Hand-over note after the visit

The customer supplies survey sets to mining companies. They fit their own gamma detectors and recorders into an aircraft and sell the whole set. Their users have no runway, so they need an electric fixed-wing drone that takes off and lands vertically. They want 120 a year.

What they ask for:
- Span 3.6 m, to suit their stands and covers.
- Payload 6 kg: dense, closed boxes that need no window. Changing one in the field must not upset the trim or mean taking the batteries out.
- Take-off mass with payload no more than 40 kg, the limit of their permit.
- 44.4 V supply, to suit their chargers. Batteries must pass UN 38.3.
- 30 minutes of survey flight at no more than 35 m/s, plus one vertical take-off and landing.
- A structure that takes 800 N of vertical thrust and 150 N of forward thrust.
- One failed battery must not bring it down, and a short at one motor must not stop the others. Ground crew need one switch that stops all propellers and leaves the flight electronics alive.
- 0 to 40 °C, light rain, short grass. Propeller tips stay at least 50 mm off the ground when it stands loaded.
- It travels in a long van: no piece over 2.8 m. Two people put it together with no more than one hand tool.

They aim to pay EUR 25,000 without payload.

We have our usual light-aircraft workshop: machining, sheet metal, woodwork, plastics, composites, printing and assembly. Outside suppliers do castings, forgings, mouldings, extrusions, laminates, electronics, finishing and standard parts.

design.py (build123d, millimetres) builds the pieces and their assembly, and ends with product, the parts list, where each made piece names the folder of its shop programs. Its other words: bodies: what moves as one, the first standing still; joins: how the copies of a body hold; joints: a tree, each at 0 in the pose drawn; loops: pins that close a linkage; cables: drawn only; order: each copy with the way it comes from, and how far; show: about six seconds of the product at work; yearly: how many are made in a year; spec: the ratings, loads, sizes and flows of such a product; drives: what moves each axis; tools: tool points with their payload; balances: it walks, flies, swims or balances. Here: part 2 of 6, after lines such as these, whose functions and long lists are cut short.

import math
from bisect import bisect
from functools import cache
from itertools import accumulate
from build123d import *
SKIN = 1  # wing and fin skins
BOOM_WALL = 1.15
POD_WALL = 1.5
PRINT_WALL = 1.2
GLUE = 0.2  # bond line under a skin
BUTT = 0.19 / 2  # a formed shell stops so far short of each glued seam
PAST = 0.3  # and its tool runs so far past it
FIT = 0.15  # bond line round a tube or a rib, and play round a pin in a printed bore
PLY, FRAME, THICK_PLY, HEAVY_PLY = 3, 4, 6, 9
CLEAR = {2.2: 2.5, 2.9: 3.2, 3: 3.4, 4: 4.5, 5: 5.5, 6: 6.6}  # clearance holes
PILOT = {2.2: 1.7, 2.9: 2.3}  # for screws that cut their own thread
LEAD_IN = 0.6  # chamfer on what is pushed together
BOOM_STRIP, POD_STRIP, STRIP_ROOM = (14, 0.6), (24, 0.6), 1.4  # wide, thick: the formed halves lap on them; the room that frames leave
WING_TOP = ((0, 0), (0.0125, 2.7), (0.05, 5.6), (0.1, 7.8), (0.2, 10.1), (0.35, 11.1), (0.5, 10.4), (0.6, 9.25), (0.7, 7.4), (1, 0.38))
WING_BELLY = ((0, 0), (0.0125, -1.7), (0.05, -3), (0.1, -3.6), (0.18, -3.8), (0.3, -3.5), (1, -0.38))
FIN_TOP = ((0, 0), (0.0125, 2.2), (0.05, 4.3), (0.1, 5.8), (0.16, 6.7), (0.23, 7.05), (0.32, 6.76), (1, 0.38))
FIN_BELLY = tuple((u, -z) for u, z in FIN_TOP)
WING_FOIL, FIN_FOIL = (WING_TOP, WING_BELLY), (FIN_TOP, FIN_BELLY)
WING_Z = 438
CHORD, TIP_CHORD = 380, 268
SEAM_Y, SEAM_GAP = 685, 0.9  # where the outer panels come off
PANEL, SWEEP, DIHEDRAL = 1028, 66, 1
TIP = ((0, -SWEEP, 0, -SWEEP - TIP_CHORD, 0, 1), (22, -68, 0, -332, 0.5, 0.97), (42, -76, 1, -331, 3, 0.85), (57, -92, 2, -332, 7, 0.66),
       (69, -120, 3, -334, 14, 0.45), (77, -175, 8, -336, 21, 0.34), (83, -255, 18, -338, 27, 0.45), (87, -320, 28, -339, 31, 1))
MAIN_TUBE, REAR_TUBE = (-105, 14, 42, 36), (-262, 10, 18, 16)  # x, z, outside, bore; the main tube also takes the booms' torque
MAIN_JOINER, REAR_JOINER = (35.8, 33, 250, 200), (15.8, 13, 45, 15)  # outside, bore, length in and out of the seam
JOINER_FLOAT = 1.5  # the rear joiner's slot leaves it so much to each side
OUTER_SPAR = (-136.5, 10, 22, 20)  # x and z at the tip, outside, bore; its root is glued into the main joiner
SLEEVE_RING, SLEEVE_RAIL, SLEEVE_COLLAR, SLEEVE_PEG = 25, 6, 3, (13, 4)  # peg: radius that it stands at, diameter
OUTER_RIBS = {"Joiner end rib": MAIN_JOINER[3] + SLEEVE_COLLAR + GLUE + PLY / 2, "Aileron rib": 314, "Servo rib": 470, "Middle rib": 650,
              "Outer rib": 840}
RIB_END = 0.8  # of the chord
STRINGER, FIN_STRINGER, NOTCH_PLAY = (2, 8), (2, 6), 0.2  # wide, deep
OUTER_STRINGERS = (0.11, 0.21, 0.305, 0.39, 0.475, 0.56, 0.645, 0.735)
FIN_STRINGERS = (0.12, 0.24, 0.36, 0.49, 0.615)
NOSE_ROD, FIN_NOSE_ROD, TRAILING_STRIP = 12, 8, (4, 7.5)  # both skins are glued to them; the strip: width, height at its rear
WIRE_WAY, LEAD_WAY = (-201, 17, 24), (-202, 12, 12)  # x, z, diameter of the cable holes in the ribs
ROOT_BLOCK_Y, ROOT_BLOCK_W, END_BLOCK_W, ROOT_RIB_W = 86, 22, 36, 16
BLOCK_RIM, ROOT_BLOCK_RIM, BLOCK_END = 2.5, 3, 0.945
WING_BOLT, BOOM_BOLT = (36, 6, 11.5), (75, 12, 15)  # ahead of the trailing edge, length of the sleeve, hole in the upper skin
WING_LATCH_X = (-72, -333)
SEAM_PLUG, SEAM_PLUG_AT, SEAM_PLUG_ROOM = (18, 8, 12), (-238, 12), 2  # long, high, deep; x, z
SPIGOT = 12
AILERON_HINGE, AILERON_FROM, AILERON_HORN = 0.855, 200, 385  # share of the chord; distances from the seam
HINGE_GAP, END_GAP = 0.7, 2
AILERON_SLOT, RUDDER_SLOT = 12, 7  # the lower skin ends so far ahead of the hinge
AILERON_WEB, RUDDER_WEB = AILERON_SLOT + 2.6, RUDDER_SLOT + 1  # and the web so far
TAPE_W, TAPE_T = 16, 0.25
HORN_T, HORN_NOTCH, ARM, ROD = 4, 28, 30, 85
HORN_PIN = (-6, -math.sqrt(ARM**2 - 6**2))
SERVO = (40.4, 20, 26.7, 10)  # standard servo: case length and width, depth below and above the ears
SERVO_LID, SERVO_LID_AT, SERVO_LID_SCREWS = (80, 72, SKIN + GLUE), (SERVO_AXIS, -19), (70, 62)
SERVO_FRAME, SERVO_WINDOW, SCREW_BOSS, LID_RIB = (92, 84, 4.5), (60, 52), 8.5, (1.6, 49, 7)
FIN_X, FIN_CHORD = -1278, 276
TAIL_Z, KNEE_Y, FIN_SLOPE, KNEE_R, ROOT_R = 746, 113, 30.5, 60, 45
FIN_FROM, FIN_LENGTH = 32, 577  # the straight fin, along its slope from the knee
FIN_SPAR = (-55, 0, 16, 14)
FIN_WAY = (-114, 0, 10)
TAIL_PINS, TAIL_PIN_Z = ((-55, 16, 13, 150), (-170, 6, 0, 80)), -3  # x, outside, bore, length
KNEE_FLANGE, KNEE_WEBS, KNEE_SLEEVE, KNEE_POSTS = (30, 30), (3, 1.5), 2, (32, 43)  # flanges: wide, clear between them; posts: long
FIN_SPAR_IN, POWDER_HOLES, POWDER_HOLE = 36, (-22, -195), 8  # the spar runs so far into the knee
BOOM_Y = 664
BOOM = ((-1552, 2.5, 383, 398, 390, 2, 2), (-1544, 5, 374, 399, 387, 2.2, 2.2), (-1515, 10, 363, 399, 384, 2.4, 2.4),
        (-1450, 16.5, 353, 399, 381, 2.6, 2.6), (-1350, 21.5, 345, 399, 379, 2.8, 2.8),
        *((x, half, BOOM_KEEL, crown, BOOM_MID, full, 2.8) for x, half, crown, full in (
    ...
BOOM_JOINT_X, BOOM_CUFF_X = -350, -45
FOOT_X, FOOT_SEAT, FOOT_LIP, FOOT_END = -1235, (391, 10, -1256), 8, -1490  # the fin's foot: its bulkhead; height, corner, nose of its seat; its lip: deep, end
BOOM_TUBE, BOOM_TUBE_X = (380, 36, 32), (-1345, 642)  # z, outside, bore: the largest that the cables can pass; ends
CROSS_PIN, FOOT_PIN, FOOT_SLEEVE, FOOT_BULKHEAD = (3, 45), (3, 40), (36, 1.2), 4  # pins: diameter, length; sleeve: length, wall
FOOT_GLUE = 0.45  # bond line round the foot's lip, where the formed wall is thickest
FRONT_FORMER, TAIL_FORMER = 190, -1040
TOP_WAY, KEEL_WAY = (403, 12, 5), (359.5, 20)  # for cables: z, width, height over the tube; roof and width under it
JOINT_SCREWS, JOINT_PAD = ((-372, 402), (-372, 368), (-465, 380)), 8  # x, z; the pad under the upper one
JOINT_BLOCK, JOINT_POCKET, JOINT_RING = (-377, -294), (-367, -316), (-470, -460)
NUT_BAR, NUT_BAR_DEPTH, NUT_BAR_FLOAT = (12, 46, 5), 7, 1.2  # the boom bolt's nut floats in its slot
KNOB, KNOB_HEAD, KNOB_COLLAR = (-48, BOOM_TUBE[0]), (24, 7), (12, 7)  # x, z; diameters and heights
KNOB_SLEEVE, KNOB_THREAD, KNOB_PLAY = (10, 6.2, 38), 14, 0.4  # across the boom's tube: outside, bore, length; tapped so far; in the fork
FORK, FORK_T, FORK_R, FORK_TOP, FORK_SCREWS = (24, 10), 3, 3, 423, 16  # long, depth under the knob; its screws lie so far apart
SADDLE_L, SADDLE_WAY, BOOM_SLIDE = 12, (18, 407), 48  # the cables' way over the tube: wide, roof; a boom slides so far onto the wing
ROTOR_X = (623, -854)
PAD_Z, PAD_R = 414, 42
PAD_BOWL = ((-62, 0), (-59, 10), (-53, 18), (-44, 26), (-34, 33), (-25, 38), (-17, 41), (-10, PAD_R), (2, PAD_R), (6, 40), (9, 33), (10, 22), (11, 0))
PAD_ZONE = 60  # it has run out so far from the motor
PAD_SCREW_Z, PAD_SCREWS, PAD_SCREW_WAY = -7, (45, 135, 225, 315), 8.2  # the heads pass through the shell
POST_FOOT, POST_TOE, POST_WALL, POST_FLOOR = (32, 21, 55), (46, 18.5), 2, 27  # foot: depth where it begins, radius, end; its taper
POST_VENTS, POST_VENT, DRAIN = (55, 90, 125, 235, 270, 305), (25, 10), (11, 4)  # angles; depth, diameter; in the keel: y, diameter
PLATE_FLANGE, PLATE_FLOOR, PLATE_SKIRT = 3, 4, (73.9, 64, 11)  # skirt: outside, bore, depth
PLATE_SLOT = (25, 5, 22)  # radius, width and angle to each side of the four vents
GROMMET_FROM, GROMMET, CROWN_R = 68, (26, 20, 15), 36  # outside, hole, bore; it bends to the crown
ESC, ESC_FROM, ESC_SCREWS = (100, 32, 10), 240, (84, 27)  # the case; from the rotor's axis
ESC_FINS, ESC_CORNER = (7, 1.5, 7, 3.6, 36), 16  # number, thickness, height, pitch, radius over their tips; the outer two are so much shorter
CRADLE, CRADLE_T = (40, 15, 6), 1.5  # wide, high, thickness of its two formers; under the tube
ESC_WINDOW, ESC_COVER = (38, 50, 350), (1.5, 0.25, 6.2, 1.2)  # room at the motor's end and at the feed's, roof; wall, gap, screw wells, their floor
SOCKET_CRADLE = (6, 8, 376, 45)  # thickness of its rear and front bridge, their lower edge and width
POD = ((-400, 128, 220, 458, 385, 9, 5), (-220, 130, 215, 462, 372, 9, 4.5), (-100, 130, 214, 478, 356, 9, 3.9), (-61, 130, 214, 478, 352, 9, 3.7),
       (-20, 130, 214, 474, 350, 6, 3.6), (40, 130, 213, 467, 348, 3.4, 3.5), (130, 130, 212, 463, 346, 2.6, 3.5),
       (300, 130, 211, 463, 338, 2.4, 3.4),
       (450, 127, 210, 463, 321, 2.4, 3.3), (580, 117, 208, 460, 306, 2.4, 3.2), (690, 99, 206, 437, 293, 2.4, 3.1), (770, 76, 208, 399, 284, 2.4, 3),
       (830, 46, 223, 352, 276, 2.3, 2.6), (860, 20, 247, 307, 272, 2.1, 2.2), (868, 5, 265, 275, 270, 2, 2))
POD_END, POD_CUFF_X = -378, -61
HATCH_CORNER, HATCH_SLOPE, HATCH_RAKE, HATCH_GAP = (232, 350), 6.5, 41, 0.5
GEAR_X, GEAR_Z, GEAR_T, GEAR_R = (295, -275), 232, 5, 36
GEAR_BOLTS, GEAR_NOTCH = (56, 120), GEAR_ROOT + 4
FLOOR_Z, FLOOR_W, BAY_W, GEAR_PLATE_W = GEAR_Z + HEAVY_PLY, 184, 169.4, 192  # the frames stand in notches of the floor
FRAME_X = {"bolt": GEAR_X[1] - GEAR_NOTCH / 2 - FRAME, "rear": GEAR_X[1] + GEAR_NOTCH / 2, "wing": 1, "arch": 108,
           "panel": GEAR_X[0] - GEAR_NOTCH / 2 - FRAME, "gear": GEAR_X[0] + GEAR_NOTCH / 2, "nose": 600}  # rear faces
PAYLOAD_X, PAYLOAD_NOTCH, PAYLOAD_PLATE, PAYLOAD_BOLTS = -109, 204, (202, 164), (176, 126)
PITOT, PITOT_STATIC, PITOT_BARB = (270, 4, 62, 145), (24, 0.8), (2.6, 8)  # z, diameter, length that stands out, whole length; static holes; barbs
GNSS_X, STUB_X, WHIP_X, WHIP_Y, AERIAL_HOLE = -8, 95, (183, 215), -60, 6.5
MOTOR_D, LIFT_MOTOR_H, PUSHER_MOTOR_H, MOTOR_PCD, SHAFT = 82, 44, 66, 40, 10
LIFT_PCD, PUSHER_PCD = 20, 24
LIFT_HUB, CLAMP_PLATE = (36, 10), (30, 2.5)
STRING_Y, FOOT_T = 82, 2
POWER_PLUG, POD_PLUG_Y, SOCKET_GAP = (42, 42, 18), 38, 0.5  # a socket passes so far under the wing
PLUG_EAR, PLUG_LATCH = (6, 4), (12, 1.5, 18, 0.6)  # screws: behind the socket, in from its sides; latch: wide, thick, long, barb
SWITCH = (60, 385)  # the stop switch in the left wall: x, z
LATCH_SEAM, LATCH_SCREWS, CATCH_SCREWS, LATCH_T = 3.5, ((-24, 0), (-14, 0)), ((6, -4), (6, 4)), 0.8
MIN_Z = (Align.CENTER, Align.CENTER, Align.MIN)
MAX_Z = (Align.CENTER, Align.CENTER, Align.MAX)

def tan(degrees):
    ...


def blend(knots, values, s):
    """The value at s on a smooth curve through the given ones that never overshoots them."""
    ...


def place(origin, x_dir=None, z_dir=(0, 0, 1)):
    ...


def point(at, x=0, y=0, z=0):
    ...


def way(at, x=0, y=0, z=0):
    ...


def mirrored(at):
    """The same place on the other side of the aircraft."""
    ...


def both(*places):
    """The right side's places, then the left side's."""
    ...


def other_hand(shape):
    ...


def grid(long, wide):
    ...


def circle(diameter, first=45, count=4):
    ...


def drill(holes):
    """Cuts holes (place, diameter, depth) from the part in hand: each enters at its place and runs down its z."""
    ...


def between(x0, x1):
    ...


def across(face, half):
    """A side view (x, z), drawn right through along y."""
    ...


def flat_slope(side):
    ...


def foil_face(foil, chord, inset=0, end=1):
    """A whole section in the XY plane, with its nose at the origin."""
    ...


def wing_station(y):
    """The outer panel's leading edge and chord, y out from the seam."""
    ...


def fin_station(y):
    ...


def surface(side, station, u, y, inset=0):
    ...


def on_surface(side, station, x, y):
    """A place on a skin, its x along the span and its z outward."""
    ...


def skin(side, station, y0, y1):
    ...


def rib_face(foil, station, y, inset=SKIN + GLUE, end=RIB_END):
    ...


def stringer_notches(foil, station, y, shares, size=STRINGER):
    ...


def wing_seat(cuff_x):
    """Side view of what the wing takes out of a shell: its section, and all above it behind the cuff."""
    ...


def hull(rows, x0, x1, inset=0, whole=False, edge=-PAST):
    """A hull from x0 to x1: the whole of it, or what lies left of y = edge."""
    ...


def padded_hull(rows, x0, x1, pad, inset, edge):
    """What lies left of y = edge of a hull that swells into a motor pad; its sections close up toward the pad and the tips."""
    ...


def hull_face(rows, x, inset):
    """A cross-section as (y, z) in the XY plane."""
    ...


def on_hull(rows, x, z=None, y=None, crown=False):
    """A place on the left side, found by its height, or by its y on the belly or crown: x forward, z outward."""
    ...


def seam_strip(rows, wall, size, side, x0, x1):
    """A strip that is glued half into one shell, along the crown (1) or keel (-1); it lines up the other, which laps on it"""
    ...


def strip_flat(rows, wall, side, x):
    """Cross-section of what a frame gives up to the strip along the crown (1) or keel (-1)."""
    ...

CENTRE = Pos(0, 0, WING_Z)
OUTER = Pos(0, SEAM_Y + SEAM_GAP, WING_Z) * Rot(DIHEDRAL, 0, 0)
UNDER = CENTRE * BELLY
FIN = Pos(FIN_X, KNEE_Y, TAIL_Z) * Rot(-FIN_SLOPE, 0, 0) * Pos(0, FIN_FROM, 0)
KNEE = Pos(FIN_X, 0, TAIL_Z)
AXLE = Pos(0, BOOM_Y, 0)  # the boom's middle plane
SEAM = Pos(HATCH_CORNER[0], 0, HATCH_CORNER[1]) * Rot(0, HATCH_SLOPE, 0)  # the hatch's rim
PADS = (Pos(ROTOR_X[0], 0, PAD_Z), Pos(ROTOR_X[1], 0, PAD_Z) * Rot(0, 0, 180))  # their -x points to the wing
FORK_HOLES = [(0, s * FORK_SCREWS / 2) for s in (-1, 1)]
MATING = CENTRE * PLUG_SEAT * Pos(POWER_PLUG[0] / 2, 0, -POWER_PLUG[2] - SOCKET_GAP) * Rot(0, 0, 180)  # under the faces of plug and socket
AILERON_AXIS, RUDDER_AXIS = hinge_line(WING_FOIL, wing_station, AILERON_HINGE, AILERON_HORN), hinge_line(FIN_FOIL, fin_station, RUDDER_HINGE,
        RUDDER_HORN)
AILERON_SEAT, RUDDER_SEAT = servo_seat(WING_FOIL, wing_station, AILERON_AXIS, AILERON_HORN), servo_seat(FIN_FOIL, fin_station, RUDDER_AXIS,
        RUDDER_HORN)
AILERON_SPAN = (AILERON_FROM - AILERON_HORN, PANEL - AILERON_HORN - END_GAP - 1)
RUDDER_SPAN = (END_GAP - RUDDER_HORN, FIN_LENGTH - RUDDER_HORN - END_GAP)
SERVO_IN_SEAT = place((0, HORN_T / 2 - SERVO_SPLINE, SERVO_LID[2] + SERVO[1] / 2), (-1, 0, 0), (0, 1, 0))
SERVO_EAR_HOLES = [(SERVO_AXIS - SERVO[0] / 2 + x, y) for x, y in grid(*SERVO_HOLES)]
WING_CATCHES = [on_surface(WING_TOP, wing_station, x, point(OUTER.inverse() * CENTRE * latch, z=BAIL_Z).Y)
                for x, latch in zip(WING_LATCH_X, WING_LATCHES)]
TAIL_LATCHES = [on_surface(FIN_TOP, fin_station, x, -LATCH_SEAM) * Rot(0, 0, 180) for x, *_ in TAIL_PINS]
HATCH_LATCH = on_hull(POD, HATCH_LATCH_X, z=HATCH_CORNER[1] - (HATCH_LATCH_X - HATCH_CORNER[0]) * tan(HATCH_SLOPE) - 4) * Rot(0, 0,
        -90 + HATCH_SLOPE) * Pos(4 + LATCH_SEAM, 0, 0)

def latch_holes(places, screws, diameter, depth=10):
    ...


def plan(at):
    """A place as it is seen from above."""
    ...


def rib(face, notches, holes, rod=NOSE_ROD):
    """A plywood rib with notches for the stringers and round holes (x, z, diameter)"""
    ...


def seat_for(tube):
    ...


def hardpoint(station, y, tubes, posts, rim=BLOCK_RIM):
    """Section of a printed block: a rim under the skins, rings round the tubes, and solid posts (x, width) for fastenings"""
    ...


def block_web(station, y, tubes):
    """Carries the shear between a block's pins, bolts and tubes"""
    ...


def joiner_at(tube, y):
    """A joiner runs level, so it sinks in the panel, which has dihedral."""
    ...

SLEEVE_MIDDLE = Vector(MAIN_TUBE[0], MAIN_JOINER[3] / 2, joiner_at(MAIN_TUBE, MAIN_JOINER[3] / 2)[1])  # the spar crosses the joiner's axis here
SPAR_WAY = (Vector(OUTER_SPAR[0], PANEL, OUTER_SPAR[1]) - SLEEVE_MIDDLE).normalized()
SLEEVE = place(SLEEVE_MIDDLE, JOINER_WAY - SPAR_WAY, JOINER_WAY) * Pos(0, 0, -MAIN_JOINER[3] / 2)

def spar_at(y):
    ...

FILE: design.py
def make_spar_sleeve():
    """Beds the spar in the main joiner. Its bore is skew by the panel's sweep and dihedral; a peg on its collar clocks it in the rib"""
    length = MAIN_JOINER[3]
    with BuildPart() as sleeve:
        Cylinder(MAIN_JOINER[1] / 2 - FIT, length, align=MIN_Z)
        chamfer(sleeve.edges().sort_by(Axis.Z)[0], LEAD_IN)
        with Locations((0, 0, length)):
            Cylinder(MAIN_JOINER[0] / 2, SLEEVE_COLLAR, align=MIN_Z)
            with Locations((SLEEVE_PEG[0], 0)):
                Cylinder(SLEEVE_PEG[1] / 2, SLEEVE_COLLAR + PLY, align=MIN_Z)
        with Locations(*[(0, s * (MAIN_JOINER[1] + SLEEVE_RAIL) / 2, length / 2) for s in (-1, 1)]):
            Box(MAIN_JOINER[0], MAIN_JOINER[1], length - 2 * SLEEVE_RING, mode=Mode.SUBTRACT)
        with Locations(SLEEVE.inverse() * place(SLEEVE_MIDDLE, z_dir=SPAR_WAY)):
            Cylinder(OUTER_SPAR[2] / 2 + FIT, 2 * length, mode=Mode.SUBTRACT)
    return sleeve.part


def aileron_cut(ahead):
    """Plan of the aileron's cut-out, which begins so far ahead of the hinge."""
    with BuildSketch() as cut:
        with Locations(plan(AILERON_AXIS) * Pos(ahead, AILERON_SPAN[0] - END_GAP - 1)):
            RectangleRounded(120, PANEL, 2, align=(Align.MAX, Align.MIN))
    return cut.sketch


def lid_window(seat):
    with BuildSketch(Plane(seat * Pos(*SERVO_LID_AT))) as window:
        RectangleRounded(SERVO_LID[0] + 0.8, SERVO_LID[1] + 0.8, 4.4)
    return window.sketch


OUTER_TOP_HOLES = latch_holes(WING_CATCHES, CATCH_SCREWS, CLEAR[2.2], 3)


@cache
def make_outer_top_skin_left():
    with BuildPart() as top:
        add(skin(WING_TOP, wing_station, 0, PANEL))
        extrude(aileron_cut(HINGE_GAP), amount=50, both=True, mode=Mode.SUBTRACT)
        drill(OUTER_TOP_HOLES)
    return top.part


def make_outer_top_skin_right():
    return other_hand(make_outer_top_skin_left())


@cache
def make_outer_belly_skin_left():
    with BuildPart() as belly:
        add(skin(WING_BELLY, wing_station, 0, PANEL))
        extrude(aileron_cut(AILERON_SLOT), amount=50, both=True, mode=Mode.SUBTRACT)
        extrude(lid_window(AILERON_SEAT), amount=8, both=True, mode=Mode.SUBTRACT)
    return belly.part


def make_outer_belly_skin_right():
    return other_hand(make_outer_belly_skin_left())


def outer_rib(name, *holes):
    y = OUTER_RIBS[name]
    nose, chord = wing_station(y)
    holes += ((*spar_at(y)[:2], OUTER_SPAR[2] + 3 * FIT), (nose - 0.16 * chord, 0.03 * chord, 14),
              LEAD_WAY if y < AILERON_HORN else (nose - 0.52 * chord, 0.04 * chord, 14))
    return rib(rib_face(WING_FOIL, wing_station, y + PLY / 2, SKIN + FIT, RIB_END - 0.015),
               stringer_notches(WING_FOIL, wing_station, y, OUTER_STRINGERS), holes)


def make_joiner_end_rib():
    peg = point(SLEEVE, SLEEVE_PEG[0], 0, OUTER_RIBS["Joiner end rib"])
    return outer_rib("Joiner end rib", (peg.X, peg.Z, SLEEVE_PEG[1] + 2 * FIT))


def make_aileron_rib():
    return outer_rib("Aileron rib")


def make_servo_rib():
    return outer_rib("Servo rib")


def make_middle_rib():
    return outer_rib("Middle rib")


def make_outer_rib():
    return outer_rib("Outer rib")


@cache
def make_root_rib_left():
    """Closes the outer panel: holds the main joiner and the catches' screws, with a slot for the rear joiner and a pocket for the aileron's plug."""
    main = (*joiner_at(MAIN_TUBE, ROOT_RIB_W / 2), MAIN_JOINER[0] + 0.5)
    posts = [(WING_LATCH_X[0], 18), (REAR_TUBE[0], REAR_TUBE[2] + 10), (SEAM_PLUG_AT[0], SEAM_PLUG[0] + 10)]
    seam = Plane(OUTER.inverse() * CENTRE * Plane.XZ.offset(-SEAM_Y).location)
    with BuildPart() as block:
        with BuildSketch(Plane.XZ):
            add(hardpoint(wing_station, ROOT_RIB_W / 2, [main], posts))
        extrude(amount=-ROOT_RIB_W)
        with BuildSketch(Plane.XZ):
            add(block_web(wing_station, ROOT_RIB_W / 2, [main]))
        extrude(amount=-BLOCK_RIM)
        add(Solid.make_loft([Plane.XZ.offset(-y) * rib_face(WING_FOIL, wing_station, y, end=0.96).outer_wire() for y in (-1, ROOT_RIB_W + 1)],
                            ruled=True), mode=Mode.INTERSECT)
        with BuildSketch(seam):
            with Locations(REAR_TUBE[:2]):
                SlotCenterToCenter(2 * JOINER_FLOAT, REAR_JOINER[0] + 2 * FIT)
            with Locations(SEAM_PLUG_AT):
                RectangleRounded(SEAM_PLUG[0] + 2 * SEAM_PLUG_ROOM, SEAM_PLUG[1] + 2 * SEAM_PLUG_ROOM, SEAM_PLUG_ROOM)
        extrude(amount=-2 * ROOT_RIB_W, mode=Mode.SUBTRACT)
        drill(latch_holes(WING_CATCHES, CATCH_SCREWS, PILOT[2.2]))
    return block.part


def make_root_rib_right():
    return other_hand(make_root_rib_left())


def web_place(hinge, ahead):
    return plan(hinge) * Pos(ahead + PLY / 2, 0)


def hinge_web(foil, station, hinge, ahead, ends):
    """The plywood strip that closes a panel ahead of its hinge"""
    edges = []
    for side in foil:
        for y in ends:
            at = point(web_place(hinge, ahead), -PLY / 2, y)
            skin_at = on_surface(side, station, at.X, at.Y)
            edges.append((y, skin_at.position.Z - (SKIN + GLUE / 2) / way(skin_at, z=1).Z))
    with BuildPart() as web:
        with BuildSketch(Plane.YZ):
            Polygon(edges[2], edges[3], edges[1], edges[0], align=None)
        extrude(amount=PLY / 2, both=True)
    return web.part


@cache
def make_aileron_web_left():
    return hinge_web(WING_FOIL, wing_station, AILERON_AXIS, AILERON_WEB, (AILERON_SPAN[0] - 20, AILERON_SPAN[1] - SPIGOT))


def make_aileron_web_right():
    return other_hand(make_aileron_web_left())


def panel_plug(foil, station, y, into, spar, along=Vector(0, 1, 0)):
    """The end of a printed piece that is glued into a panel at y: a wall, a spigot under the skins, and a socket for the spar"""
    with BuildPart() as plug:
        with BuildSketch(Plane.XZ.offset(-y)):
            add(rib_face(foil, station, y, 0.7, 0.9))
            with Locations((spar[0] + FIN_WAY[0] - FIN_SPAR[0], spar[1])):
                Circle(7, mode=Mode.SUBTRACT)
        extrude(amount=2 * into)
        with BuildSketch(Plane.XZ.offset(-y)):
            add(rib_face(foil, station, y, SKIN + GLUE, 0.74))
            add(rib_face(foil, station, y, SKIN + GLUE + PRINT_WALL, 0.73), mode=Mode.SUBTRACT)
        extrude(amount=-SPIGOT * into)
        with BuildSketch(Plane.XZ.offset(-y)):
            with Locations(spar[:2]):
                Circle(spar[2] / 2 + 2)
                Circle(spar[2] / 2 + FIT, mode=Mode.SUBTRACT)
        extrude(amount=2 * SPIGOT, dir=along * into)
    return plug.part


def tip_section(s, inset=0, end=1):
    """A section of the tip; s counts the rows of its table."""
    out, x0, z0, x1, z1, share = (blend(range(len(TIP)), column, max(s, 0)) for column in zip(*TIP))
    foil = tuple(tuple((u, z * share if u < 1 else z * TIP_CHORD / (x0 - x1)) for u, z in side) for side in WING_FOIL)
    wire = foil_face(foil, math.hypot(x0 - x1, z1 - z0), inset, end).outer_wire()
    return Plane((x0, PANEL + out + min(s, 0) * TIP[1][0], z0), (x0 - x1, 0, z0 - z1), (0, -1, 0)) * wire


@cache
def make_wing_tip_left():
    with BuildPart() as tip:
        add(Solid.make_loft([tip_section(k / 3) for k in range(3 * len(TIP) - 2)]))
        add(Solid.make_loft([tip_section(k / 2 - 0.05, PRINT_WALL + 0.1, 0.88) for k in range(6)], ruled=True), mode=Mode.SUBTRACT)
        add(panel_plug(WING_FOIL, wing_station, PANEL, -1, OUTER_SPAR, SPAR_WAY))
    return tip.part


def make_wing_tip_right():
    return other_hand(make_wing_tip_left())


# ---------------------------------------------------------------- Control surfaces and their linkages

def control_surface(foil, station, hinge, span):
    """The wedge behind a hinge, in the hinge's frame."""
    middle, square = hinge.position.Y, 1 + (foil[0][-1][1] - foil[1][-1][1]) / 100 * tan(flat_slope(foil[0]))
    ends = [Wire.make_polygon([point(hinge.inverse(), *surface(side, station, u, middle + y))
                               for side, u in ((foil[0], 0.75), (foil[0], 1), (foil[1], square), (foil[1], 0.75))])
            for y in (span[0] - 20, span[1] + 20)]
    with BuildPart() as wedge:
        add(Solid.make_loft(ends, ruled=True))
        with Locations((-HINGE_GAP, span[0], 0)):
            Box(100, span[1] - span[0], 100, align=(Align.MAX, Align.MIN, Align.CENTER), mode=Mode.INTERSECT)
        with BuildSketch():
            SlotOverall(2 * HORN_NOTCH, HORN_T + 0.2)
        extrude(amount=30, both=True, mode=Mode.SUBTRACT)
    return wedge.part


@cache
def make_aileron_left():
    return control_surface(WING_FOIL, wing_station, AILERON_AXIS, AILERON_SPAN)


def make_aileron_right():
    return other_hand(make_aileron_left())


@cache
def make_ruddervator_left():
    return control_surface(FIN_FOIL, fin_station, RUDDER_AXIS, RUDDER_SPAN)


def make_ruddervator_right():
    return other_hand(make_ruddervator_left())


def hinge_strip(span):
    with BuildPart() as strip:
        Box(TAPE_W, span[1] - span[0], TAPE_T, align=MIN_Z)
    return strip.part


def make_aileron_hinge():
    return hinge_strip(AILERON_SPAN)


def make_ruddervator_hinge():
    return hinge_strip(RUDDER_SPAN)


def make_horn():
    """A blade right through the surface; its crest shows on the upper face, behind the hinge strip."""
    x, z = HORN_PIN
    back = 2 - HORN_NOTCH
    with BuildPart() as horn:
        with BuildSketch(Plane.XZ) as outline:
            Polygon((-1, -0.2), (-TAPE_W / 2 - 1, -0.2), (-TAPE_W / 2 - 2, 7), (back, 0), (back, -11), (x - 4, z - 5.5), (x + 5.5, z - 5.5),
                    (x + 5.5, z + 2), (-4, -21), (-1, -15), align=None)
            fillet(outline.vertices().sort_by(Axis.Y)[:2], 4)
            with Locations(HORN_PIN):
                Circle(3.1 / 2, mode=Mode.SUBTRACT)
        extrude(amount=HORN_T / 2, both=True)
    return horn.part


def make_servo_frame():
    with BuildPart() as frame:
        with BuildSketch():
            RectangleRounded(*SERVO_FRAME[:2], 5)
            RectangleRounded(*SERVO_WINDOW, 2, mode=Mode.SUBTRACT)
        extrude(amount=SERVO_FRAME[2])
        with Locations(*grid(*SERVO_LID_SCREWS)):
            Cylinder(3.5, SCREW_BOSS, align=MIN_Z)
            Hole(PILOT[2.2] / 2)
    return frame.part


@cache
def make_servo_lid_left():
    """Flush in the skin, with a slot for the arm; ribs lead the load from the lugs for the servo's ears to the screws."""
    with BuildPart() as lid:
        with BuildSketch():
            with Locations(SERVO_LID_AT):
                RectangleRounded(*SERVO_LID[:2], 4)
                with Locations(*grid(*SERVO_LID_SCREWS)):
                    Circle(CLEAR[2.2] / 2, mode=Mode.SUBTRACT)
            RectangleRounded(32, HORN_T + 2, 2, mode=Mode.SUBTRACT)
        extrude(amount=SERVO_LID[2])
        with Locations(*[(SERVO_LID_AT[0] + s * (SERVO[0] / 2 + 4.5), SERVO_IN_SEAT.position.Y, 1) for s in (-1, 1)]):
            Box(8.4, 9, SERVO[1] - 0.6, align=(Align.CENTER, Align.MAX, Align.MIN))
        with Locations(*[(SERVO_LID_AT[0] + s * (SERVO_WINDOW[0] / 2 - 1.4), SERVO_LID_AT[1], 1) for s in (-1, 1)]):
            Box(*LID_RIB, align=MIN_Z)
        drill([(SERVO_IN_SEAT * Pos(x, y, 0), PILOT[2.9], 10) for x, y in SERVO_EAR_HOLES])
    return lid.part


def make_servo_lid_right():
    return other_hand(make_servo_lid_left())


# ---------------------------------------------------------------- Tail

def fin_skin(side, ahead):
    with BuildPart() as sheet:
        add(skin(side, fin_station, -FIN_LENGTH / 2, FIN_LENGTH / 2))
        add(between(RUDDER_AXIS.position.X + ahead, 10), mode=Mode.INTERSECT)
    return sheet.part


def make_fin_outer_skin():
    return fin_skin(FIN_TOP, HINGE_GAP)


def fin_window():
    return lid_window(Pos(0, -FIN_LENGTH / 2) * RUDDER_SEAT)


def make_fin_inner_skin():
    with BuildPart() as inner:
        add(fin_skin(FIN_BELLY, RUDDER_SLOT))
        extrude(fin_window(), amount=8, both=True, mode=Mode.SUBTRACT)
    return inner.part


FIN_STRINGER_L = FIN_LENGTH - 2 * SPIGOT - 1
FIN_SHORT_L = (FIN_STRINGER_L - SERVO_FRAME[1] - 1) / 2  # on either side of the servo's frame


def make_fin_rib():
    return rib(rib_face(FIN_FOIL, fin_station, 0, SKIN + FIT, 0.77), stringer_notches(FIN_FOIL, fin_station, 0, FIN_STRINGERS, FIN_STRINGER),
               [seat_for(FIN_SPAR), FIN_WAY, (-83, 0, 16)], FIN_NOSE_ROD)


def make_fin_web():
    return hinge_web(FIN_FOIL, fin_station, RUDDER_AXIS, RUDDER_WEB, (-FIN_LENGTH / 2 + 1, FIN_LENGTH / 2 - 1))


def knee_rooms():
    """The three cells of a knee's section, ahead of, between and behind its webs."""
    with BuildSketch() as rooms:
        add(foil_face(FIN_FOIL, FIN_CHORD, PRINT_WALL, 0.88))
        for (x, *_), web in zip(TAIL_PINS, KNEE_WEBS):
            with Locations((x, 0)):
                Rectangle(web, 50, mode=Mode.SUBTRACT)
        with Locations(*[(FIN_SPAR[0], s * (KNEE_FLANGE[1] / 2 + 5)) for s in (-1, 1)]):
            Rectangle(KNEE_FLANGE[0], 10, mode=Mode.SUBTRACT)
    return rooms.sketch


def knee(screws):
    """Half of the tail's flat top and its bend into the fin."""
    fin = KNEE.inverse() * FIN
    pins = [(Pos(x, 0, TAIL_PIN_Z) * Rot(90, 0, 0), outside + 2 * FIT, length / 2 + 0.5) for x, outside, _, length in TAIL_PINS]
    spar = (fin * Pos(FIN_SPAR[0], 0, FIN_SPAR[1]) * Rot(-90, 0, 0), FIN_SPAR[2] + 2 * FIT, FIN_SPAR_IN + 0.5)

    def swept(section, past):
        with BuildPart() as body:
            with BuildLine():
                FilletPolyline((0, -past, 0), (0, KNEE_Y, 0), point(fin, y=past), radius=KNEE_R)
            with BuildSketch(Plane.XZ.offset(past)):
                add(section)
            sweep()
        return body.part

    with BuildPart() as half:
        add(swept(foil_face(FIN_FOIL, FIN_CHORD), 0))
        for room in knee_rooms().faces():
            add(swept(room, 1), mode=Mode.SUBTRACT)
        add(fin * panel_plug(FIN_FOIL, fin_station, 0, 1, FIN_SPAR))
        with BuildSketch(Plane.XZ):
            add(foil_face(FIN_FOIL, FIN_CHORD, 0.7, 0.9))
            with Locations(FIN_WAY[:2], *[(x, 0) for x in POWDER_HOLES]):
                Circle(POWDER_HOLE / 2, mode=Mode.SUBTRACT)
        extrude(amount=-2)
        for (x, *_), length in zip(TAIL_PINS, KNEE_POSTS):  # posts for the latch screws and the rear pin
            with BuildSketch(Plane.XZ):
                with Locations((x, 0)):
                    Rectangle(15, 50)
                add(foil_face(FIN_FOIL, FIN_CHORD, 0.7, 0.9), mode=Mode.INTERSECT)
            extrude(amount=-length)
        for at, diameter, depth in (pins[0], spar):
            with Locations(at):
                Cylinder(diameter / 2 + KNEE_SLEEVE, depth + KNEE_SLEEVE, align=MAX_Z)
        drill([*pins, spar, *screws])
    return half.part


def make_knee_left():
    return knee(latch_holes(TAIL_LATCHES, LATCH_SCREWS, PILOT[2.2]))


def make_knee_right():
    return other_hand(knee(latch_holes(map(mirrored, TAIL_LATCHES), CATCH_SCREWS, PILOT[2.2])))


def fin_root(inset, end):
    """The fin's foot: it rises upright out of the boom, with a fillet at its nose, and bends over to the fin's slope."""
    fin, turn = AXLE.inverse() * FIN, 90 - FIN_SLOPE
    start = TAIL_Z - (BOOM_Y - KNEE_Y) * tan(FIN_SLOPE) - ROOT_R * tan(turn / 2)
    bend = Pos(FIN_X, -ROOT_R, start)
    sections = [(Pos(FIN_X, 0, start - 15) * Rot(-90, 0, 0), 24, 28, 0.85)]
    sections += [(bend * Rot(turn * k / 4, 0, 0) * Pos(0, ROOT_R, 0) * Rot(-90, 0, 0), nose, tail, 1) for k,
                 (nose, tail) in enumerate(((20, 4), (6, 0), (1, 0), (0, 0)))]
    sections.append((fin * Pos(0, FIN_LENGTH - bool(inset), 0), 0, 0, 1))
    wires = []
    for at, nose, tail, share in sections:
        chord = FIN_CHORD + nose - tail
        foil = tuple(tuple((u, z * share * FIN_CHORD / chord) for u, z in side) for side in FIN_FOIL)
        wires.append(at * Pos(nose, 0, 0) * (Plane.XZ * foil_face(foil, chord, inset, end).outer_wire()))
    return Solid.make_loft(wires)


def cross_pin(x, pin=CROSS_PIN):
    """A pin through the boom's tube, in its neutral axis, sets a fitting's place and roll."""
    return Pos(x, pin[1] / 2, BOOM_TUBE[0]) * Rot(-90, 0, 0)


def pin_hole(x):
    return cross_pin(x) * Pos(0, 0, 10), CROSS_PIN[0] + 0.2, CROSS_PIN[1] + 20


def boom_ways():
    """Cross-section of the tube's seat and of the cables' way under it."""
    with BuildSketch() as ways:
        with Locations((0, BOOM_TUBE[0])):
            Circle(BOOM_TUBE[1] / 2 + FIT)
        with Locations((0, KEEL_WAY[0])):
            RectangleRounded(KEEL_WAY[1], 30, 3, align=(Align.CENTER, Align.MAX))
    return ways.sketch


FOOT_PIN_X = FOOT_X + SPIGOT / 2


def foot_seat(gap=0):
    """Side view of what the fin's foot takes out of the boom's crown; its edge lies where the fin rises from the boom."""
    level, corner, nose = FOOT_SEAT
    with BuildSketch() as seat:
        with Locations((nose - gap, level + gap)):
            RectangleRounded(400, 200, corner - gap, align=(Align.MAX, Align.MIN))
    return seat.sketch.face()

@cache
def make_fin_foot_left():
    """Rises out of the boom's crown, with a lip for the shells. It sits on the boom's tube with two sleeves, each in a bulkhead."""
    spar_x, (length, wall), front, lining = FIN_X + FIN_SPAR[0], FOOT_SLEEVE, FOOT_X + SPIGOT, BOOM_WALL + FOOT_GLUE
    bulkheads = [between(spar_x - FOOT_BULKHEAD / 2, spar_x + FOOT_BULKHEAD / 2), between(FOOT_X, front + 1)]
    fin_room = fin_root(PRINT_WALL + 0.3, 0.85).split(Plane.XY.offset(FOOT_SEAT[0] + 1.5))
    with BuildPart() as foot:
        add(hull(BOOM, BOOM[0][0], front, whole=True))
        add(fin_root(0, 1))
        add(across(foot_seat(GLUE), 60), mode=Mode.INTERSECT)
        with BuildPart():
            add(boom_filling(FOOT_END, front, FOOT_GLUE))
            add((between(FOOT_END - 1, front + 1) - bulkheads).split(Plane.XY.offset(FOOT_SEAT[0] - FOOT_LIP), Keep.BOTTOM), mode=Mode.SUBTRACT)
        for room in (hull(BOOM, FOOT_END - 25, FOOT_X + 5, lining + PRINT_WALL, whole=True), fin_room):
            add(room - bulkheads, mode=Mode.SUBTRACT)
        add(AXLE.inverse() * FIN * panel_plug(FIN_FOIL, fin_station, FIN_LENGTH, -1, FIN_SPAR))
        with BuildSketch(Plane.YZ.offset(front - length), Plane.YZ.offset(BOOM_TUBE_X[0])):
            with Locations((0, BOOM_TUBE[0])):
                Circle(BOOM_TUBE[1] / 2 + FIT + wall)
        extrude(amount=length)
        with BuildSketch(Plane.YZ.offset(front)):
            with Locations((0, BOOM_TUBE[0])):
                Circle(BOOM_TUBE[1] / 2 + FIT)
            with Locations((0, KEEL_WAY[0] - 3)):
                SlotOverall(12, 6)
        extrude(amount=BOOM_TUBE_X[0] - front - 1, mode=Mode.SUBTRACT)
        for x in (spar_x, FOOT_PIN_X):
            extrude(Plane.YZ.offset(x) * strip_flat(BOOM, BOOM_WALL, -1, x), amount=SPIGOT, both=True, mode=Mode.SUBTRACT)
        drill([pin_hole(FOOT_PIN_X)])
    return foot.part


def make_fin_foot_right():
    return other_hand(make_fin_foot_left())


# ---------------------------------------------------------------- Booms

PAD_SCREW_AT = [Rot(0, 0, angle) * Pos(PAD_R, 0, PAD_SCREW_Z) * Rot(0, 90, 0) for angle in PAD_SCREWS]
GROMMETS = [on_hull(BOOM, point(pad, -GROMMET_FROM).X, y=0, crown=True) for pad in PADS]
JOINT_SCREW_AT = [on_hull(BOOM, x, z=z) for x, z in JOINT_SCREWS]
KNOB_HOLE = (place(on_hull(BOOM, KNOB[0], z=KNOB[1]).position, (1, 0, 0), (0, 1, 0)), KNOB_COLLAR[0] + 1, 3)  # in the inner half only


def boom_holes(k):
    """Holes in the left half of the front (0) or tail (1) shell."""
    holes = [(PADS[k] * at, PAD_SCREW_WAY, 3) for at in PAD_SCREW_AT if point(PADS[k] * at).Y > 0]
    holes += [(GROMMETS[k] * Rot(0, 0, -90), GROMMET[1], 4), (on_hull(BOOM, ROTOR_X[k], y=DRAIN[0]), DRAIN[1], 3)]
    return holes + [(at, CLEAR[2.9], 3) for at in JOINT_SCREW_AT] * k


ESC_TOP = BOOM_TUBE[0] - BOOM_TUBE[1] / 2 - CRADLE_T
ESC_AT = [pad * Pos(-ESC_FROM, 0, ESC_TOP - PAD_Z) for pad in PADS]  # their x points to the motor
ESC_SCREW_AT, COVER_HOLD_AT = ([Pos(s * ESC_SCREWS[0] / 2, s * hand * ESC_SCREWS[1] / 2, -ESC[2]) * Rot(180, 0, 0) for s in (-1, 1)] for hand in (1, -1))
WINDOW_ENDS = [sorted((point(at, ESC[0] / 2 + ESC_WINDOW[0]).X, point(at, -ESC[0] / 2 - ESC_WINDOW[1]).X)) for at in ESC_AT]


def controller_window(k, gap=0):
    """Side view of the opening in the keel, which its cover fills; the plugs of motor and feed lie in it"""
    x0, x1 = WINDOW_ENDS[k]
    with BuildSketch() as window:
        with Locations((x0 + gap, ESC_WINDOW[2] - gap)):
            RectangleRounded(x1 - x0 - 2 * gap, 30, 4.5 - gap, align=(Align.MIN, Align.MAX))
    return window.sketch.face()


def fin_field(room=0):
    """Plan of a lift controller's fins, which leave its corners free for the screws."""
    count, thick, _, pitch, _ = ESC_FINS
    with BuildSketch() as field:
        Rectangle(ESC[0] - 2 * ESC_CORNER + 2 * room, (count - 1) * pitch + thick + 2 * room)
        Rectangle(ESC[0] + 2 * room, (count - 3) * pitch + thick + 2 * room)
    return field.sketch


def make_controller_cover():
    """Closes the keel flush under a lift controller, on two of its four screws; the same cover serves front and rear"""
    (wall, gap, well, floor), (x0, x1), here = ESC_COVER, WINDOW_ENDS[0], ESC_AT[0].inverse()
    with BuildPart() as cover:
        with BuildSketch(Plane.YZ.offset(-ESC_FROM / 2)):
            with Locations((0, -ESC_TOP)):
                add(hull_face(BOOM, x0, 0))
        keel = extrude(amount=ESC_FROM)
        with BuildSketch(Plane.YZ.offset(-ESC_FROM / 2)):
            with Locations((0, -ESC_TOP)):
                add(hull_face(BOOM, x0, wall))
        extrude(amount=ESC_FROM, mode=Mode.SUBTRACT)
        add(here * across(controller_window(0, gap), 60), mode=Mode.INTERSECT)
        with BuildSketch(Plane.XY.offset(-ESC[2])):
            with Locations(*grid(*ESC_SCREWS)[1:3]):
                Rectangle(well + 2 * wall, well + 2 * wall)
            Rectangle(ESC[0], ESC[1] + 1, mode=Mode.INTERSECT)
        add(extrude(amount=-ESC[2], mode=Mode.PRIVATE) & Pos(0, 0, wall / 2) * keel)
        extrude(fin_field(0.5), amount=2 * ESC[2], dir=(0, 0, -1), mode=Mode.SUBTRACT)
        for at, depth in zip(ESC_SCREW_AT + COVER_HOLD_AT, (0, 0, floor, floor)):
            with Locations(at * Pos(0, 0, depth)):
                Cylinder(well / 2, ESC[2], align=MIN_Z, mode=Mode.SUBTRACT)
        drill([(at * Pos(0, 0, floor), CLEAR[2.9], 2 * floor) for at in COVER_HOLD_AT])
    return cover.part


BOOM_SPANS = ((BOOM_JOINT_X, ROTOR_X[0] + PAD_R + 1), (BOOM[0][0] - 1, BOOM_JOINT_X))


def boom_body(k, inset=0, edge=-PAST):
    """The outside of a shell's left half with its motor pad, or the room in it, running on past its open end."""
    x0, x1 = ((BOOM_JOINT_X - 15, BOOM[-1][0]), (BOOM[0][0] + inset, BOOM_JOINT_X + 15))[k]
    return padded_hull(BOOM, x0, x1, ROTOR_X[k], inset, edge)


def pad_opening(k):
    """Side view of the dome that is trimmed off a pad."""
    with BuildSketch() as opening:
        with Locations((ROTOR_X[k], PAD_Z)):
            Rectangle(2 * PAD_R + 14, PAD_BOWL[-1][0] + 3, align=(Align.CENTER, Align.MIN))
    return opening.sketch.face()


@cache
def boom_shell(k):
    with BuildPart() as shell:
        add(boom_body(k, edge=BUTT))
        add(between(BOOM_SPANS[k][0] + BUTT, BOOM_SPANS[k][1] - BUTT), mode=Mode.INTERSECT)
        add(boom_body(k, BOOM_WALL, BUTT), mode=Mode.SUBTRACT)
        for cut in (pad_opening(k), wing_seat(BOOM_CUFF_X), controller_window(k), *[foot_seat()] * k):
            add(across(cut, 60), mode=Mode.SUBTRACT)
        drill(boom_holes(k))
    return shell.part


def make_front_boom_outer_half_left():
    return boom_shell(0)


def make_front_boom_outer_half_right():
    return other_hand(boom_shell(0))


@cache
def make_front_boom_inner_half_right():
    with BuildPart() as half:
        add(boom_shell(0))
        drill([KNOB_HOLE])
    return half.part


def make_front_boom_inner_half_left():
    return other_hand(make_front_boom_inner_half_right())


def make_tail_boom_half_left():
    return boom_shell(1)


def make_tail_boom_half_right():
    return other_hand(boom_shell(1))


# The strips of the front and of the tail shell, between windows, grommets and pads: crown (1) or keel (-1), from, to
GROMMET_ROOM, FOOT_ROOM = GROMMET[0] / 2 + 2, FOOT_X + SPIGOT + 2
BOOM_STRIPS = ({"Front crown strip": (1, -10, GROMMETS[0].position.X - GROMMET_ROOM), "Front keel strip": (-1, BOOM_JOINT_X + 2, WINDOW_ENDS[0][0] - 2),
                "Pad keel strip": (-1, WINDOW_ENDS[0][1] + 2, ROTOR_X[0] - 8)},
               {"Joint crown strip": (1, GROMMETS[1].position.X + GROMMET_ROOM, -400),
                "Joint keel strip": (-1, WINDOW_ENDS[1][1] + 2, BOOM_JOINT_X - 2),
                "Tail crown strip": (1, FOOT_ROOM, ROTOR_X[1] - PAD_ZONE), "Tail keel strip": (-1, FOOT_END + 40, WINDOW_ENDS[1][0] - 2)})


def make_boom_strip(name):
    with BuildPart() as strip:
        add(seam_strip(BOOM, BOOM_WALL, BOOM_STRIP, *(BOOM_STRIPS[0] | BOOM_STRIPS[1])[name]))
    return strip.part


def boom_former(x):
    with BuildPart() as former:
        with BuildSketch(Plane.YZ):
            add(hull_face(BOOM, x, BOOM_WALL + GLUE))
            add([boom_ways(), strip_flat(BOOM, BOOM_WALL, 1, x)], mode=Mode.SUBTRACT)
        extrude(amount=PLY / 2, both=True)
    return former.part


def make_front_former():
    return boom_former(FRONT_FORMER)


def make_tail_former():
    return boom_former(TAIL_FORMER)


def boom_filling(x0, x1, glue=GLUE):
    return hull(BOOM, x0 - 10, x1 + 10, BOOM_WALL + glue, whole=True) & between(x0, x1)


SADDLE_X = KNOB[0] + FORK[0] / 2 + 1
FORK_IN = KNOB_SLEEVE[2] + KNOB_PLAY
KNOB_SEAT = place((KNOB[0], -FORK_IN / 2, KNOB[1]), (1, 0, 0), (0, -1, 0))  # where the sleeve meets the fork's inner leg


def make_saddle():
    """A bulkhead on the boom's tube that the wing's nose lies on, with ways for the cables"""
    with BuildPart() as saddle:
        add(boom_filling(SADDLE_X, SADDLE_X + SADDLE_L))
        add(across(wing_seat(BOOM_CUFF_X), 60), mode=Mode.SUBTRACT)
        split(bisect_by=Plane.XY.offset(WING_Z), keep=Keep.BOTTOM)
        with BuildSketch(Plane.YZ):
            add(boom_ways())
            with Locations((0, SADDLE_WAY[1])):
                RectangleRounded(SADDLE_WAY[0], 20, 3, align=(Align.CENTER, Align.MAX))
        extrude(amount=SADDLE_X - 1, mode=Mode.SUBTRACT)
    return saddle.part


def fork_holes():
    legs = [(place((0, s * (FORK_IN / 2 + FORK_T), KNOB[1] - FORK_TOP), z_dir=(0, s, 0)), CLEAR[6], FORK_T) for s in (-1, 1)]
    return [*legs, *((Pos(*at), CLEAR[4], FORK_T) for at in FORK_HOLES)]


FORK_DEPTH = FORK_TOP - KNOB[1] + FORK[1]


def make_boom_fork():
    """Hangs under the wing and straddles the boom's tube. The knob clamps its inner leg to the sleeve, and its tip pins the outer one"""
    with BuildPart() as fork:
        with BuildSketch(Plane.YZ) as section:
            Rectangle(FORK_IN + 2 * FORK_T, FORK_DEPTH, align=(Align.CENTER, Align.MAX))
            fillet(section.vertices().group_by(Axis.Y)[-1], FORK_R + FORK_T)
            with Locations((0, -FORK_T)):
                RectangleRounded(FORK_IN, 2 * FORK_DEPTH, FORK_R, align=(Align.CENTER, Align.MAX), mode=Mode.SUBTRACT)
        extrude(amount=FORK[0] / 2, both=True)
        drill([(at, diameter, depth + 1) for at, diameter, depth in fork_holes()])
    return fork.part


def make_knob_sleeve():
    """Glued across the boom's tube, in its neutral axis; the far end is tapped M6 for the knob"""
    outside, bore, length = KNOB_SLEEVE
    with BuildPart() as sleeve:
        Cylinder(outside / 2, length, align=MAX_Z)
        chamfer(sleeve.edges().filter_by(GeomType.CIRCLE), LEAD_IN)
        drill([(Pos(), bore, length - KNOB_THREAD), (Pos(), 6, length + 1)])
    return sleeve.part


def joint_piece(x0, x1):
    """Fills the boom from x0 to x1, round its tube and the way of its cables."""
    screws = [at for at in both(*JOINT_SCREW_AT) if x0 < at.position.X < x1]
    with BuildPart() as filling:
        add(boom_filling(x0, x1))
        for at in screws:  # the shell's flank is drawn thin, so a pad bridges the gap under each screw there
            if at.position.Z > BOOM_TUBE[0] + 1:
                add(hull(BOOM, x0 - 10, x1 + 10, BOOM_WALL, whole=True) & Solid.make_cylinder(JOINT_PAD / 2, 4, Plane(at * Pos(0, 0, -3))))
        extrude(Plane.YZ * boom_ways(), amount=x0 - 1, mode=Mode.SUBTRACT)
        drill([(at, PILOT[2.9], 11) for at in screws])
    return filling.part


def make_joint_ring():
    """Takes the rear screws of the tail shell"""
    with BuildPart() as ring:
        add(joint_piece(*JOINT_RING))
        extrude(Plane.YZ * strip_flat(BOOM, BOOM_WALL, 1, JOINT_RING[0]), amount=JOINT_RING[0] - 1, mode=Mode.SUBTRACT)
    return ring.part


def plug_screws(size):
    return [(-size[0] - PLUG_EAR[0], s * (size[1] / 2 - PLUG_EAR[1])) for s in (-1, 1)]


SOCKET_SCREWS = [MATING * Pos(x, y, FOOT_T) for x, y in plug_screws(POWER_PLUG)]
SOCKET_SCREW_X = point(SOCKET_SCREWS[0], z=-FOOT_T).X
NUT_BAR_AT = UNDER * Pos(BOOM_BOLT[0], 0, -NUT_BAR_DEPTH)
JOINT_PIN_X = (JOINT_POCKET[1] + JOINT_BLOCK[1]) / 2


def make_joint_block():
    """Bridges the two shells of a boom, and takes the bolt from the wing"""
    tube_z, tube_d, _ = BOOM_TUBE
    with BuildPart() as block:
        add(joint_piece(*JOINT_BLOCK))
        split(bisect_by=Plane(UNDER), keep=Keep.BOTTOM)
        with BuildSketch(Plane.YZ.offset(JOINT_POCKET[0])):
            with Locations((0, tube_z - 13)):
                Rectangle(60, 60)
            with Locations((0, tube_z + 40)):
                Rectangle(41, 80)
            with Locations((0, tube_z)):
                Circle(tube_d / 2 + 1.8, mode=Mode.SUBTRACT)
        extrude(amount=JOINT_POCKET[1] - JOINT_POCKET[0], mode=Mode.SUBTRACT)
        with BuildSketch(Plane.YZ.offset(JOINT_BLOCK[0] - 1)):
            with Locations((0, 409)):
                Rectangle(41, 40, align=(Align.CENTER, Align.MIN))
            with Locations((0, 429)):
                Rectangle(60, 20, align=(Align.CENTER, Align.MIN))
        extrude(amount=20, mode=Mode.SUBTRACT)
        with Locations(NUT_BAR_AT):
            Box(NUT_BAR[0] + 2 * NUT_BAR_FLOAT, 60, NUT_BAR[2] + 2 * FIT, align=MAX_Z, mode=Mode.SUBTRACT)
        with BuildSketch(Plane(UNDER * Pos(BOOM_BOLT[0], 0, 1))):
            SlotCenterToCenter(2 * NUT_BAR_FLOAT, CLEAR[6])
        extrude(amount=-20, mode=Mode.SUBTRACT)
        drill([pin_hole(JOINT_PIN_X)])
    return block.part


def make_socket_cradle():
    """Glued and pinned on the tube, clear of the shells, so that the tube alone sets the socket in line with the wing's plug"""
    (rear, front, low, wide), x0 = SOCKET_CRADLE, MATING.position.X + 2
    with BuildPart() as body:
        for x, thick in ((x0 + rear / 2, rear), (SOCKET_SCREW_X, front)):
            with Locations((x, 0, low)):
                Box(thick, wide, WING_Z - low, align=MIN_Z)
        with Locations((x0, 0, BOOM_TUBE[0])):
            Box(SOCKET_SCREW_X - x0, rear, BOOM_TUBE[1], align=(Align.MIN, Align.CENTER, Align.MIN))
        split(bisect_by=Plane(MATING), keep=Keep.BOTTOM)
        extrude(Plane.YZ * boom_ways(), amount=x0 - 1, mode=Mode.SUBTRACT)
        drill([pin_hole(SOCKET_SCREW_X), *((at, PILOT[2.9], 12) for at in SOCKET_SCREWS)])
    return body.part


def make_nut_bar():
    """Lies across the boom, captive between its shells"""
    with BuildPart() as bar:
        with BuildSketch():
            RectangleRounded(*NUT_BAR[:2], 2)
            Circle(3, mode=Mode.SUBTRACT)  # tapped M6
        extrude(amount=-NUT_BAR[2])
    return bar.part


def cradle(k):
    """Holds a lift controller under the tube, and the shells above its window"""
    x, half = ESC_AT[k].position.X, ESC_SCREWS[0] / 2
    with BuildPart() as body:
        for end in (x - half, x + half):
            with BuildSketch(Plane.YZ.offset(end)):
                add(hull_face(BOOM, end, BOOM_WALL + GLUE))
                add(strip_flat(BOOM, BOOM_WALL, 1, end), mode=Mode.SUBTRACT)
            extrude(amount=CRADLE[2] / 2, both=True)
        split(bisect_by=Plane.XY.offset(ESC_TOP), keep=Keep.TOP)
        with BuildSketch(Plane(ESC_AT[k])):
            Rectangle(2 * half + 8, CRADLE[0])
            Rectangle(2 * half - 8, ESC[1] - 4, mode=Mode.SUBTRACT)
        extrude(amount=CRADLE[1])
        with Locations(cross_pin(point(ESC_AT[k], -half).X)):
            Cylinder(3.5, CROSS_PIN[1], align=MAX_Z)
        with BuildSketch(Plane.YZ.offset(x)):
            with Locations((0, BOOM_TUBE[0])):
                Circle(BOOM_TUBE[1] / 2 + FIT)
            with Locations((0, TOP_WAY[0])):
                SlotOverall(*TOP_WAY[1:])
        extrude(amount=ESC[0], both=True, mode=Mode.SUBTRACT)
        drill([pin_hole(point(ESC_AT[k], -half).X), *((ESC_AT[k] * at, PILOT[2.9], ESC[2] + 7) for at in ESC_SCREW_AT + COVER_HOLD_AT)])
    return body.part


def make_cradle():
    return cradle(0)


def make_tail_cradle():
    return cradle(1)


POST_R, POST_TUBE_Z, POST_BORE = PAD_R - BOOM_WALL - GLUE, BOOM_TUBE[0] - PAD_Z, BOOM_TUBE[1] + 0.2
POST_SEAT, POST_RIM = PLATE_SKIRT[0] + 0.1, PLATE_SKIRT[2] + 0.5
POST_SCREW_AT = [at * Pos(0, 0, POST_R - PAD_R) for at in PAD_SCREW_AT]
POST_PIN_HOLE = (Pos(0, POST_FOOT[1], POST_TUBE_Z) * Rot(-90, 0, 0), CROSS_PIN[0] + 0.1, 2 * POST_FOOT[1])
POST_SLOPE = (POST_R - POST_FOOT[1]) / (POST_FOOT[0] - POST_RIM)
# The motor draws its air from the boom through these; they reach down to the cup's floor, so that rain runs out
POST_VENT_HOLES = [(Rot(0, 0, angle) * place((POST_R - POST_SLOPE * (POST_VENT[0] - POST_RIM), 0, -POST_VENT[0]), z_dir=(1, 0, -POST_SLOPE)),
                    POST_VENT[1], 5) for angle in POST_VENTS]


def post_profiles():
    """Outside and inside, as (radius, z) from the rim down."""
    (knee, radius, end), slope = POST_FOOT, POST_SLOPE
    inner = POST_R - POST_WALL * math.hypot(1, slope)
    return ([(POST_R, 0), (POST_R, -POST_RIM), (radius, -knee), (radius, -POST_TOE[0]), (POST_TOE[1], -end)],
            [(POST_SEAT / 2 + LEAD_IN, 0), (POST_SEAT / 2, -LEAD_IN), (POST_SEAT / 2, -round(POST_RIM + (inner - POST_SEAT / 2) / slope, 1)),
             (round(inner - slope * (POST_FLOOR - POST_RIM), 1), -POST_FLOOR)])


def make_motor_post():
    """An aluminium cup, glued and pinned on the boom's tube inside the pad. The pad screws clamp it to the motor plate, metal on metal"""
    outside, inside = post_profiles()
    with BuildPart() as post:
        with BuildSketch(Plane.XZ):
            Polygon(*inside, (0, -POST_FLOOR), (0, -POST_FOOT[2]), *outside[::-1], align=None)
        revolve(axis=Axis.Z)
        with Locations((0, 0, POST_TUBE_Z)):
            Cylinder(POST_BORE / 2, 2 * PAD_R, rotation=(0, 90, 0), mode=Mode.SUBTRACT)
        drill([POST_PIN_HOLE, *POST_VENT_HOLES, *((at, CLEAR[4], 6) for at in POST_SCREW_AT)])
    return post.part


CROSS_PINS = (*ROTOR_X, *(point(at, -ESC_SCREWS[0] / 2).X for at in ESC_AT), SOCKET_SCREW_X, JOINT_PIN_X)


def make_boom_tube():
    """Bought cut to length and cross-drilled"""
    with BuildPart() as tube:
        with BuildSketch(Plane.YZ.offset(BOOM_TUBE_X[0])):
            with Locations((0, BOOM_TUBE[0])):
                Circle(BOOM_TUBE[1] / 2)
                Circle(BOOM_TUBE[2] / 2, mode=Mode.SUBTRACT)
        extrude(amount=BOOM_TUBE_X[1] - BOOM_TUBE_X[0])
        chamfer(tube.edges().filter_by(GeomType.CIRCLE).group_by(SortBy.RADIUS)[-1], LEAD_IN)
        drill([(cross_pin(x), CROSS_PIN[0] + 0.1, CROSS_PIN[1]) for x in (*CROSS_PINS, FOOT_PIN_X)])
        drill([(cross_pin(KNOB[0]), KNOB_SLEEVE[0] + 0.1, CROSS_PIN[1])])
    return tube.part


def plate_vents(width=PLATE_SLOT[1]):
    radius, _, angle = PLATE_SLOT
    with BuildSketch() as vents:
        for k in range(4):
            with BuildLine(mode=Mode.PRIVATE) as middle:
                CenterArc((0, 0), radius, 90 * k - angle, 2 * angle)
            SlotArc(middle.edge(), width)
    return vents.sketch


MOTOR_WAY = 20  # room under a motor's shaft


def make_motor_plate():
    outside, bore, depth = PLATE_SKIRT
    floor = PLATE_FLANGE - PLATE_FLOOR
    with BuildPart() as plate:
        with BuildSketch(Plane.XZ):
            Polygon((MOTOR_WAY / 2, floor), (bore / 2, floor), (bore / 2, -depth), (outside / 2 - 0.5, -depth), (outside / 2, 0.5 - depth),
                    (outside / 2, 0),
                    (PAD_R, 0), (PAD_R, PLATE_FLANGE), (MOTOR_WAY / 2, PLATE_FLANGE), align=None)
        revolve(axis=Axis.Z)
        extrude(plate_vents(), amount=PLATE_FLANGE + 1, both=True, mode=Mode.SUBTRACT)
        with Locations(*circle(MOTOR_PCD)):
            Hole(CLEAR[4] / 2)
        drill([(at, 4, PAD_R - bore / 2 + 1) for at in PAD_SCREW_AT])  # tapped M4
    return plate.part


def drilled_disc(size, bore, pcd, hole):
    with BuildPart() as disc:
        with BuildSketch():
            Circle(size[0] / 2)
            Circle(bore / 2, mode=Mode.SUBTRACT)
            with Locations(*circle(pcd)):
                Circle(hole / 2, mode=Mode.SUBTRACT)
        extrude(amount=size[1])
    return disc.part


def make_clamp_plate():
    return drilled_disc(CLAMP_PLATE, CLEAR[6], LIFT_PCD, CLEAR[3])


# ---------------------------------------------------------------- Pod

def hatch_opening(grow=0):
    """Side view of what the hatch covers."""
    corner = Vector(*HATCH_CORNER)
    ahead, back = Vector(1, -tan(HATCH_SLOPE)).normalized(), Vector(-tan(HATCH_RAKE), 1).normalized()
    corner -= (ahead + back) * (grow / abs(ahead.cross(back).Z))
    with BuildSketch() as opening:
        Polygon(corner, corner + ahead * 700, corner + Vector(700, 200), corner + back * 220, align=None)
        if not grow:
            fillet(opening.vertices().sort_by_distance(corner)[0], 3)
    return opening.sketch.face()


PAYLOAD_Z = FLOOR_Z - THICK_PLY  # under its plate


def payload_notch(inset=0):
    with BuildSketch() as notch:
        with Locations((PAYLOAD_X, PAYLOAD_Z + 0.5 - inset)):
            RectangleRounded(PAYLOAD_NOTCH - 2 * inset, 60, 6 - inset, align=(Align.CENTER, Align.MAX))
    return notch.sketch.face()


def pod_cuts():
    with BuildSketch() as notches:
        with Locations(*[(x, GEAR_Z - 27.5) for x in GEAR_X]):
            RectangleRounded(GEAR_NOTCH, 60, 6)
    return [wing_seat(POD_CUFF_X), hatch_opening(), *notches.faces(), payload_notch()]


GNSS_AT, STUB_AT = (on_hull(POD, x, y=0, crown=True) for x in (GNSS_X, STUB_X))
WHIPS = [mirrored(on_hull(POD, x, y=-WHIP_Y)) for x in WHIP_X]
SWITCH_AT = on_hull(POD, SWITCH[0], z=SWITCH[1])
PITOT_AT = place((POD[-1][0], 0, PITOT[0]), z_dir=(1, 0, 0))
POD_HOLES = [(PITOT_AT, PITOT[1] + 0.2, 5), (GNSS_AT, 10, 4), (STUB_AT, AERIAL_HOLE, 4), *latch_holes([HATCH_LATCH], LATCH_SCREWS, CLEAR[2.2], 4)]
WHIP_HOLES, SWITCH_HOLES = [(at, AERIAL_HOLE, 4) for at in WHIPS], [(SWITCH_AT, 6.2, 4)]


@cache
def pod_shell():
    with BuildPart() as half:
        add(hull(POD, POD[0][0], POD[-1][0], edge=BUTT))
        add(between(POD_END + BUTT, 1000), mode=Mode.INTERSECT)
        add(hull(POD, POD[0][0], POD[-1][0], POD_WALL), mode=Mode.SUBTRACT)
        for cut in pod_cuts():
            add(across(cut, 200), mode=Mode.SUBTRACT)
        drill(POD_HOLES)
    return half.part


def make_pod_half_left():
    with BuildPart() as half:
        add(pod_shell())
        drill(SWITCH_HOLES)
    return half.part


def make_pod_half_right():
    with BuildPart() as half:
        add(other_hand(pod_shell()))
        drill(WHIP_HOLES)
    return half.part


# The rest of the crown is bridged by the feet of receiver and aerial, and the rest of the keel by the frames
POD_STRIPS = {"Pod crown strip": (1, FRAME_X["wing"] + THICK_PLY + 1, STUB_X - AERIAL_HOLE), "Pod nose strip": (-1, FRAME_X["gear"] + FRAME + 1, 840),
              "Pod keel strip": (-1, FRAME_X["wing"] + THICK_PLY + 1, FRAME_X["panel"] - 1)}


def make_pod_strip(name):
    with BuildPart() as strip:
        add(seam_strip(POD, POD_WALL, POD_STRIP, *POD_STRIPS[name]))
    return strip.part


HATCH_HOLES = latch_holes([SEAM.inverse() * at for at in both(HATCH_LATCH)], CATCH_SCREWS, CLEAR[2.2], 4)


def hatch_body(inset=0):
    return SEAM.inverse() * hull(POD, 60, POD[-1][0], inset, whole=True)
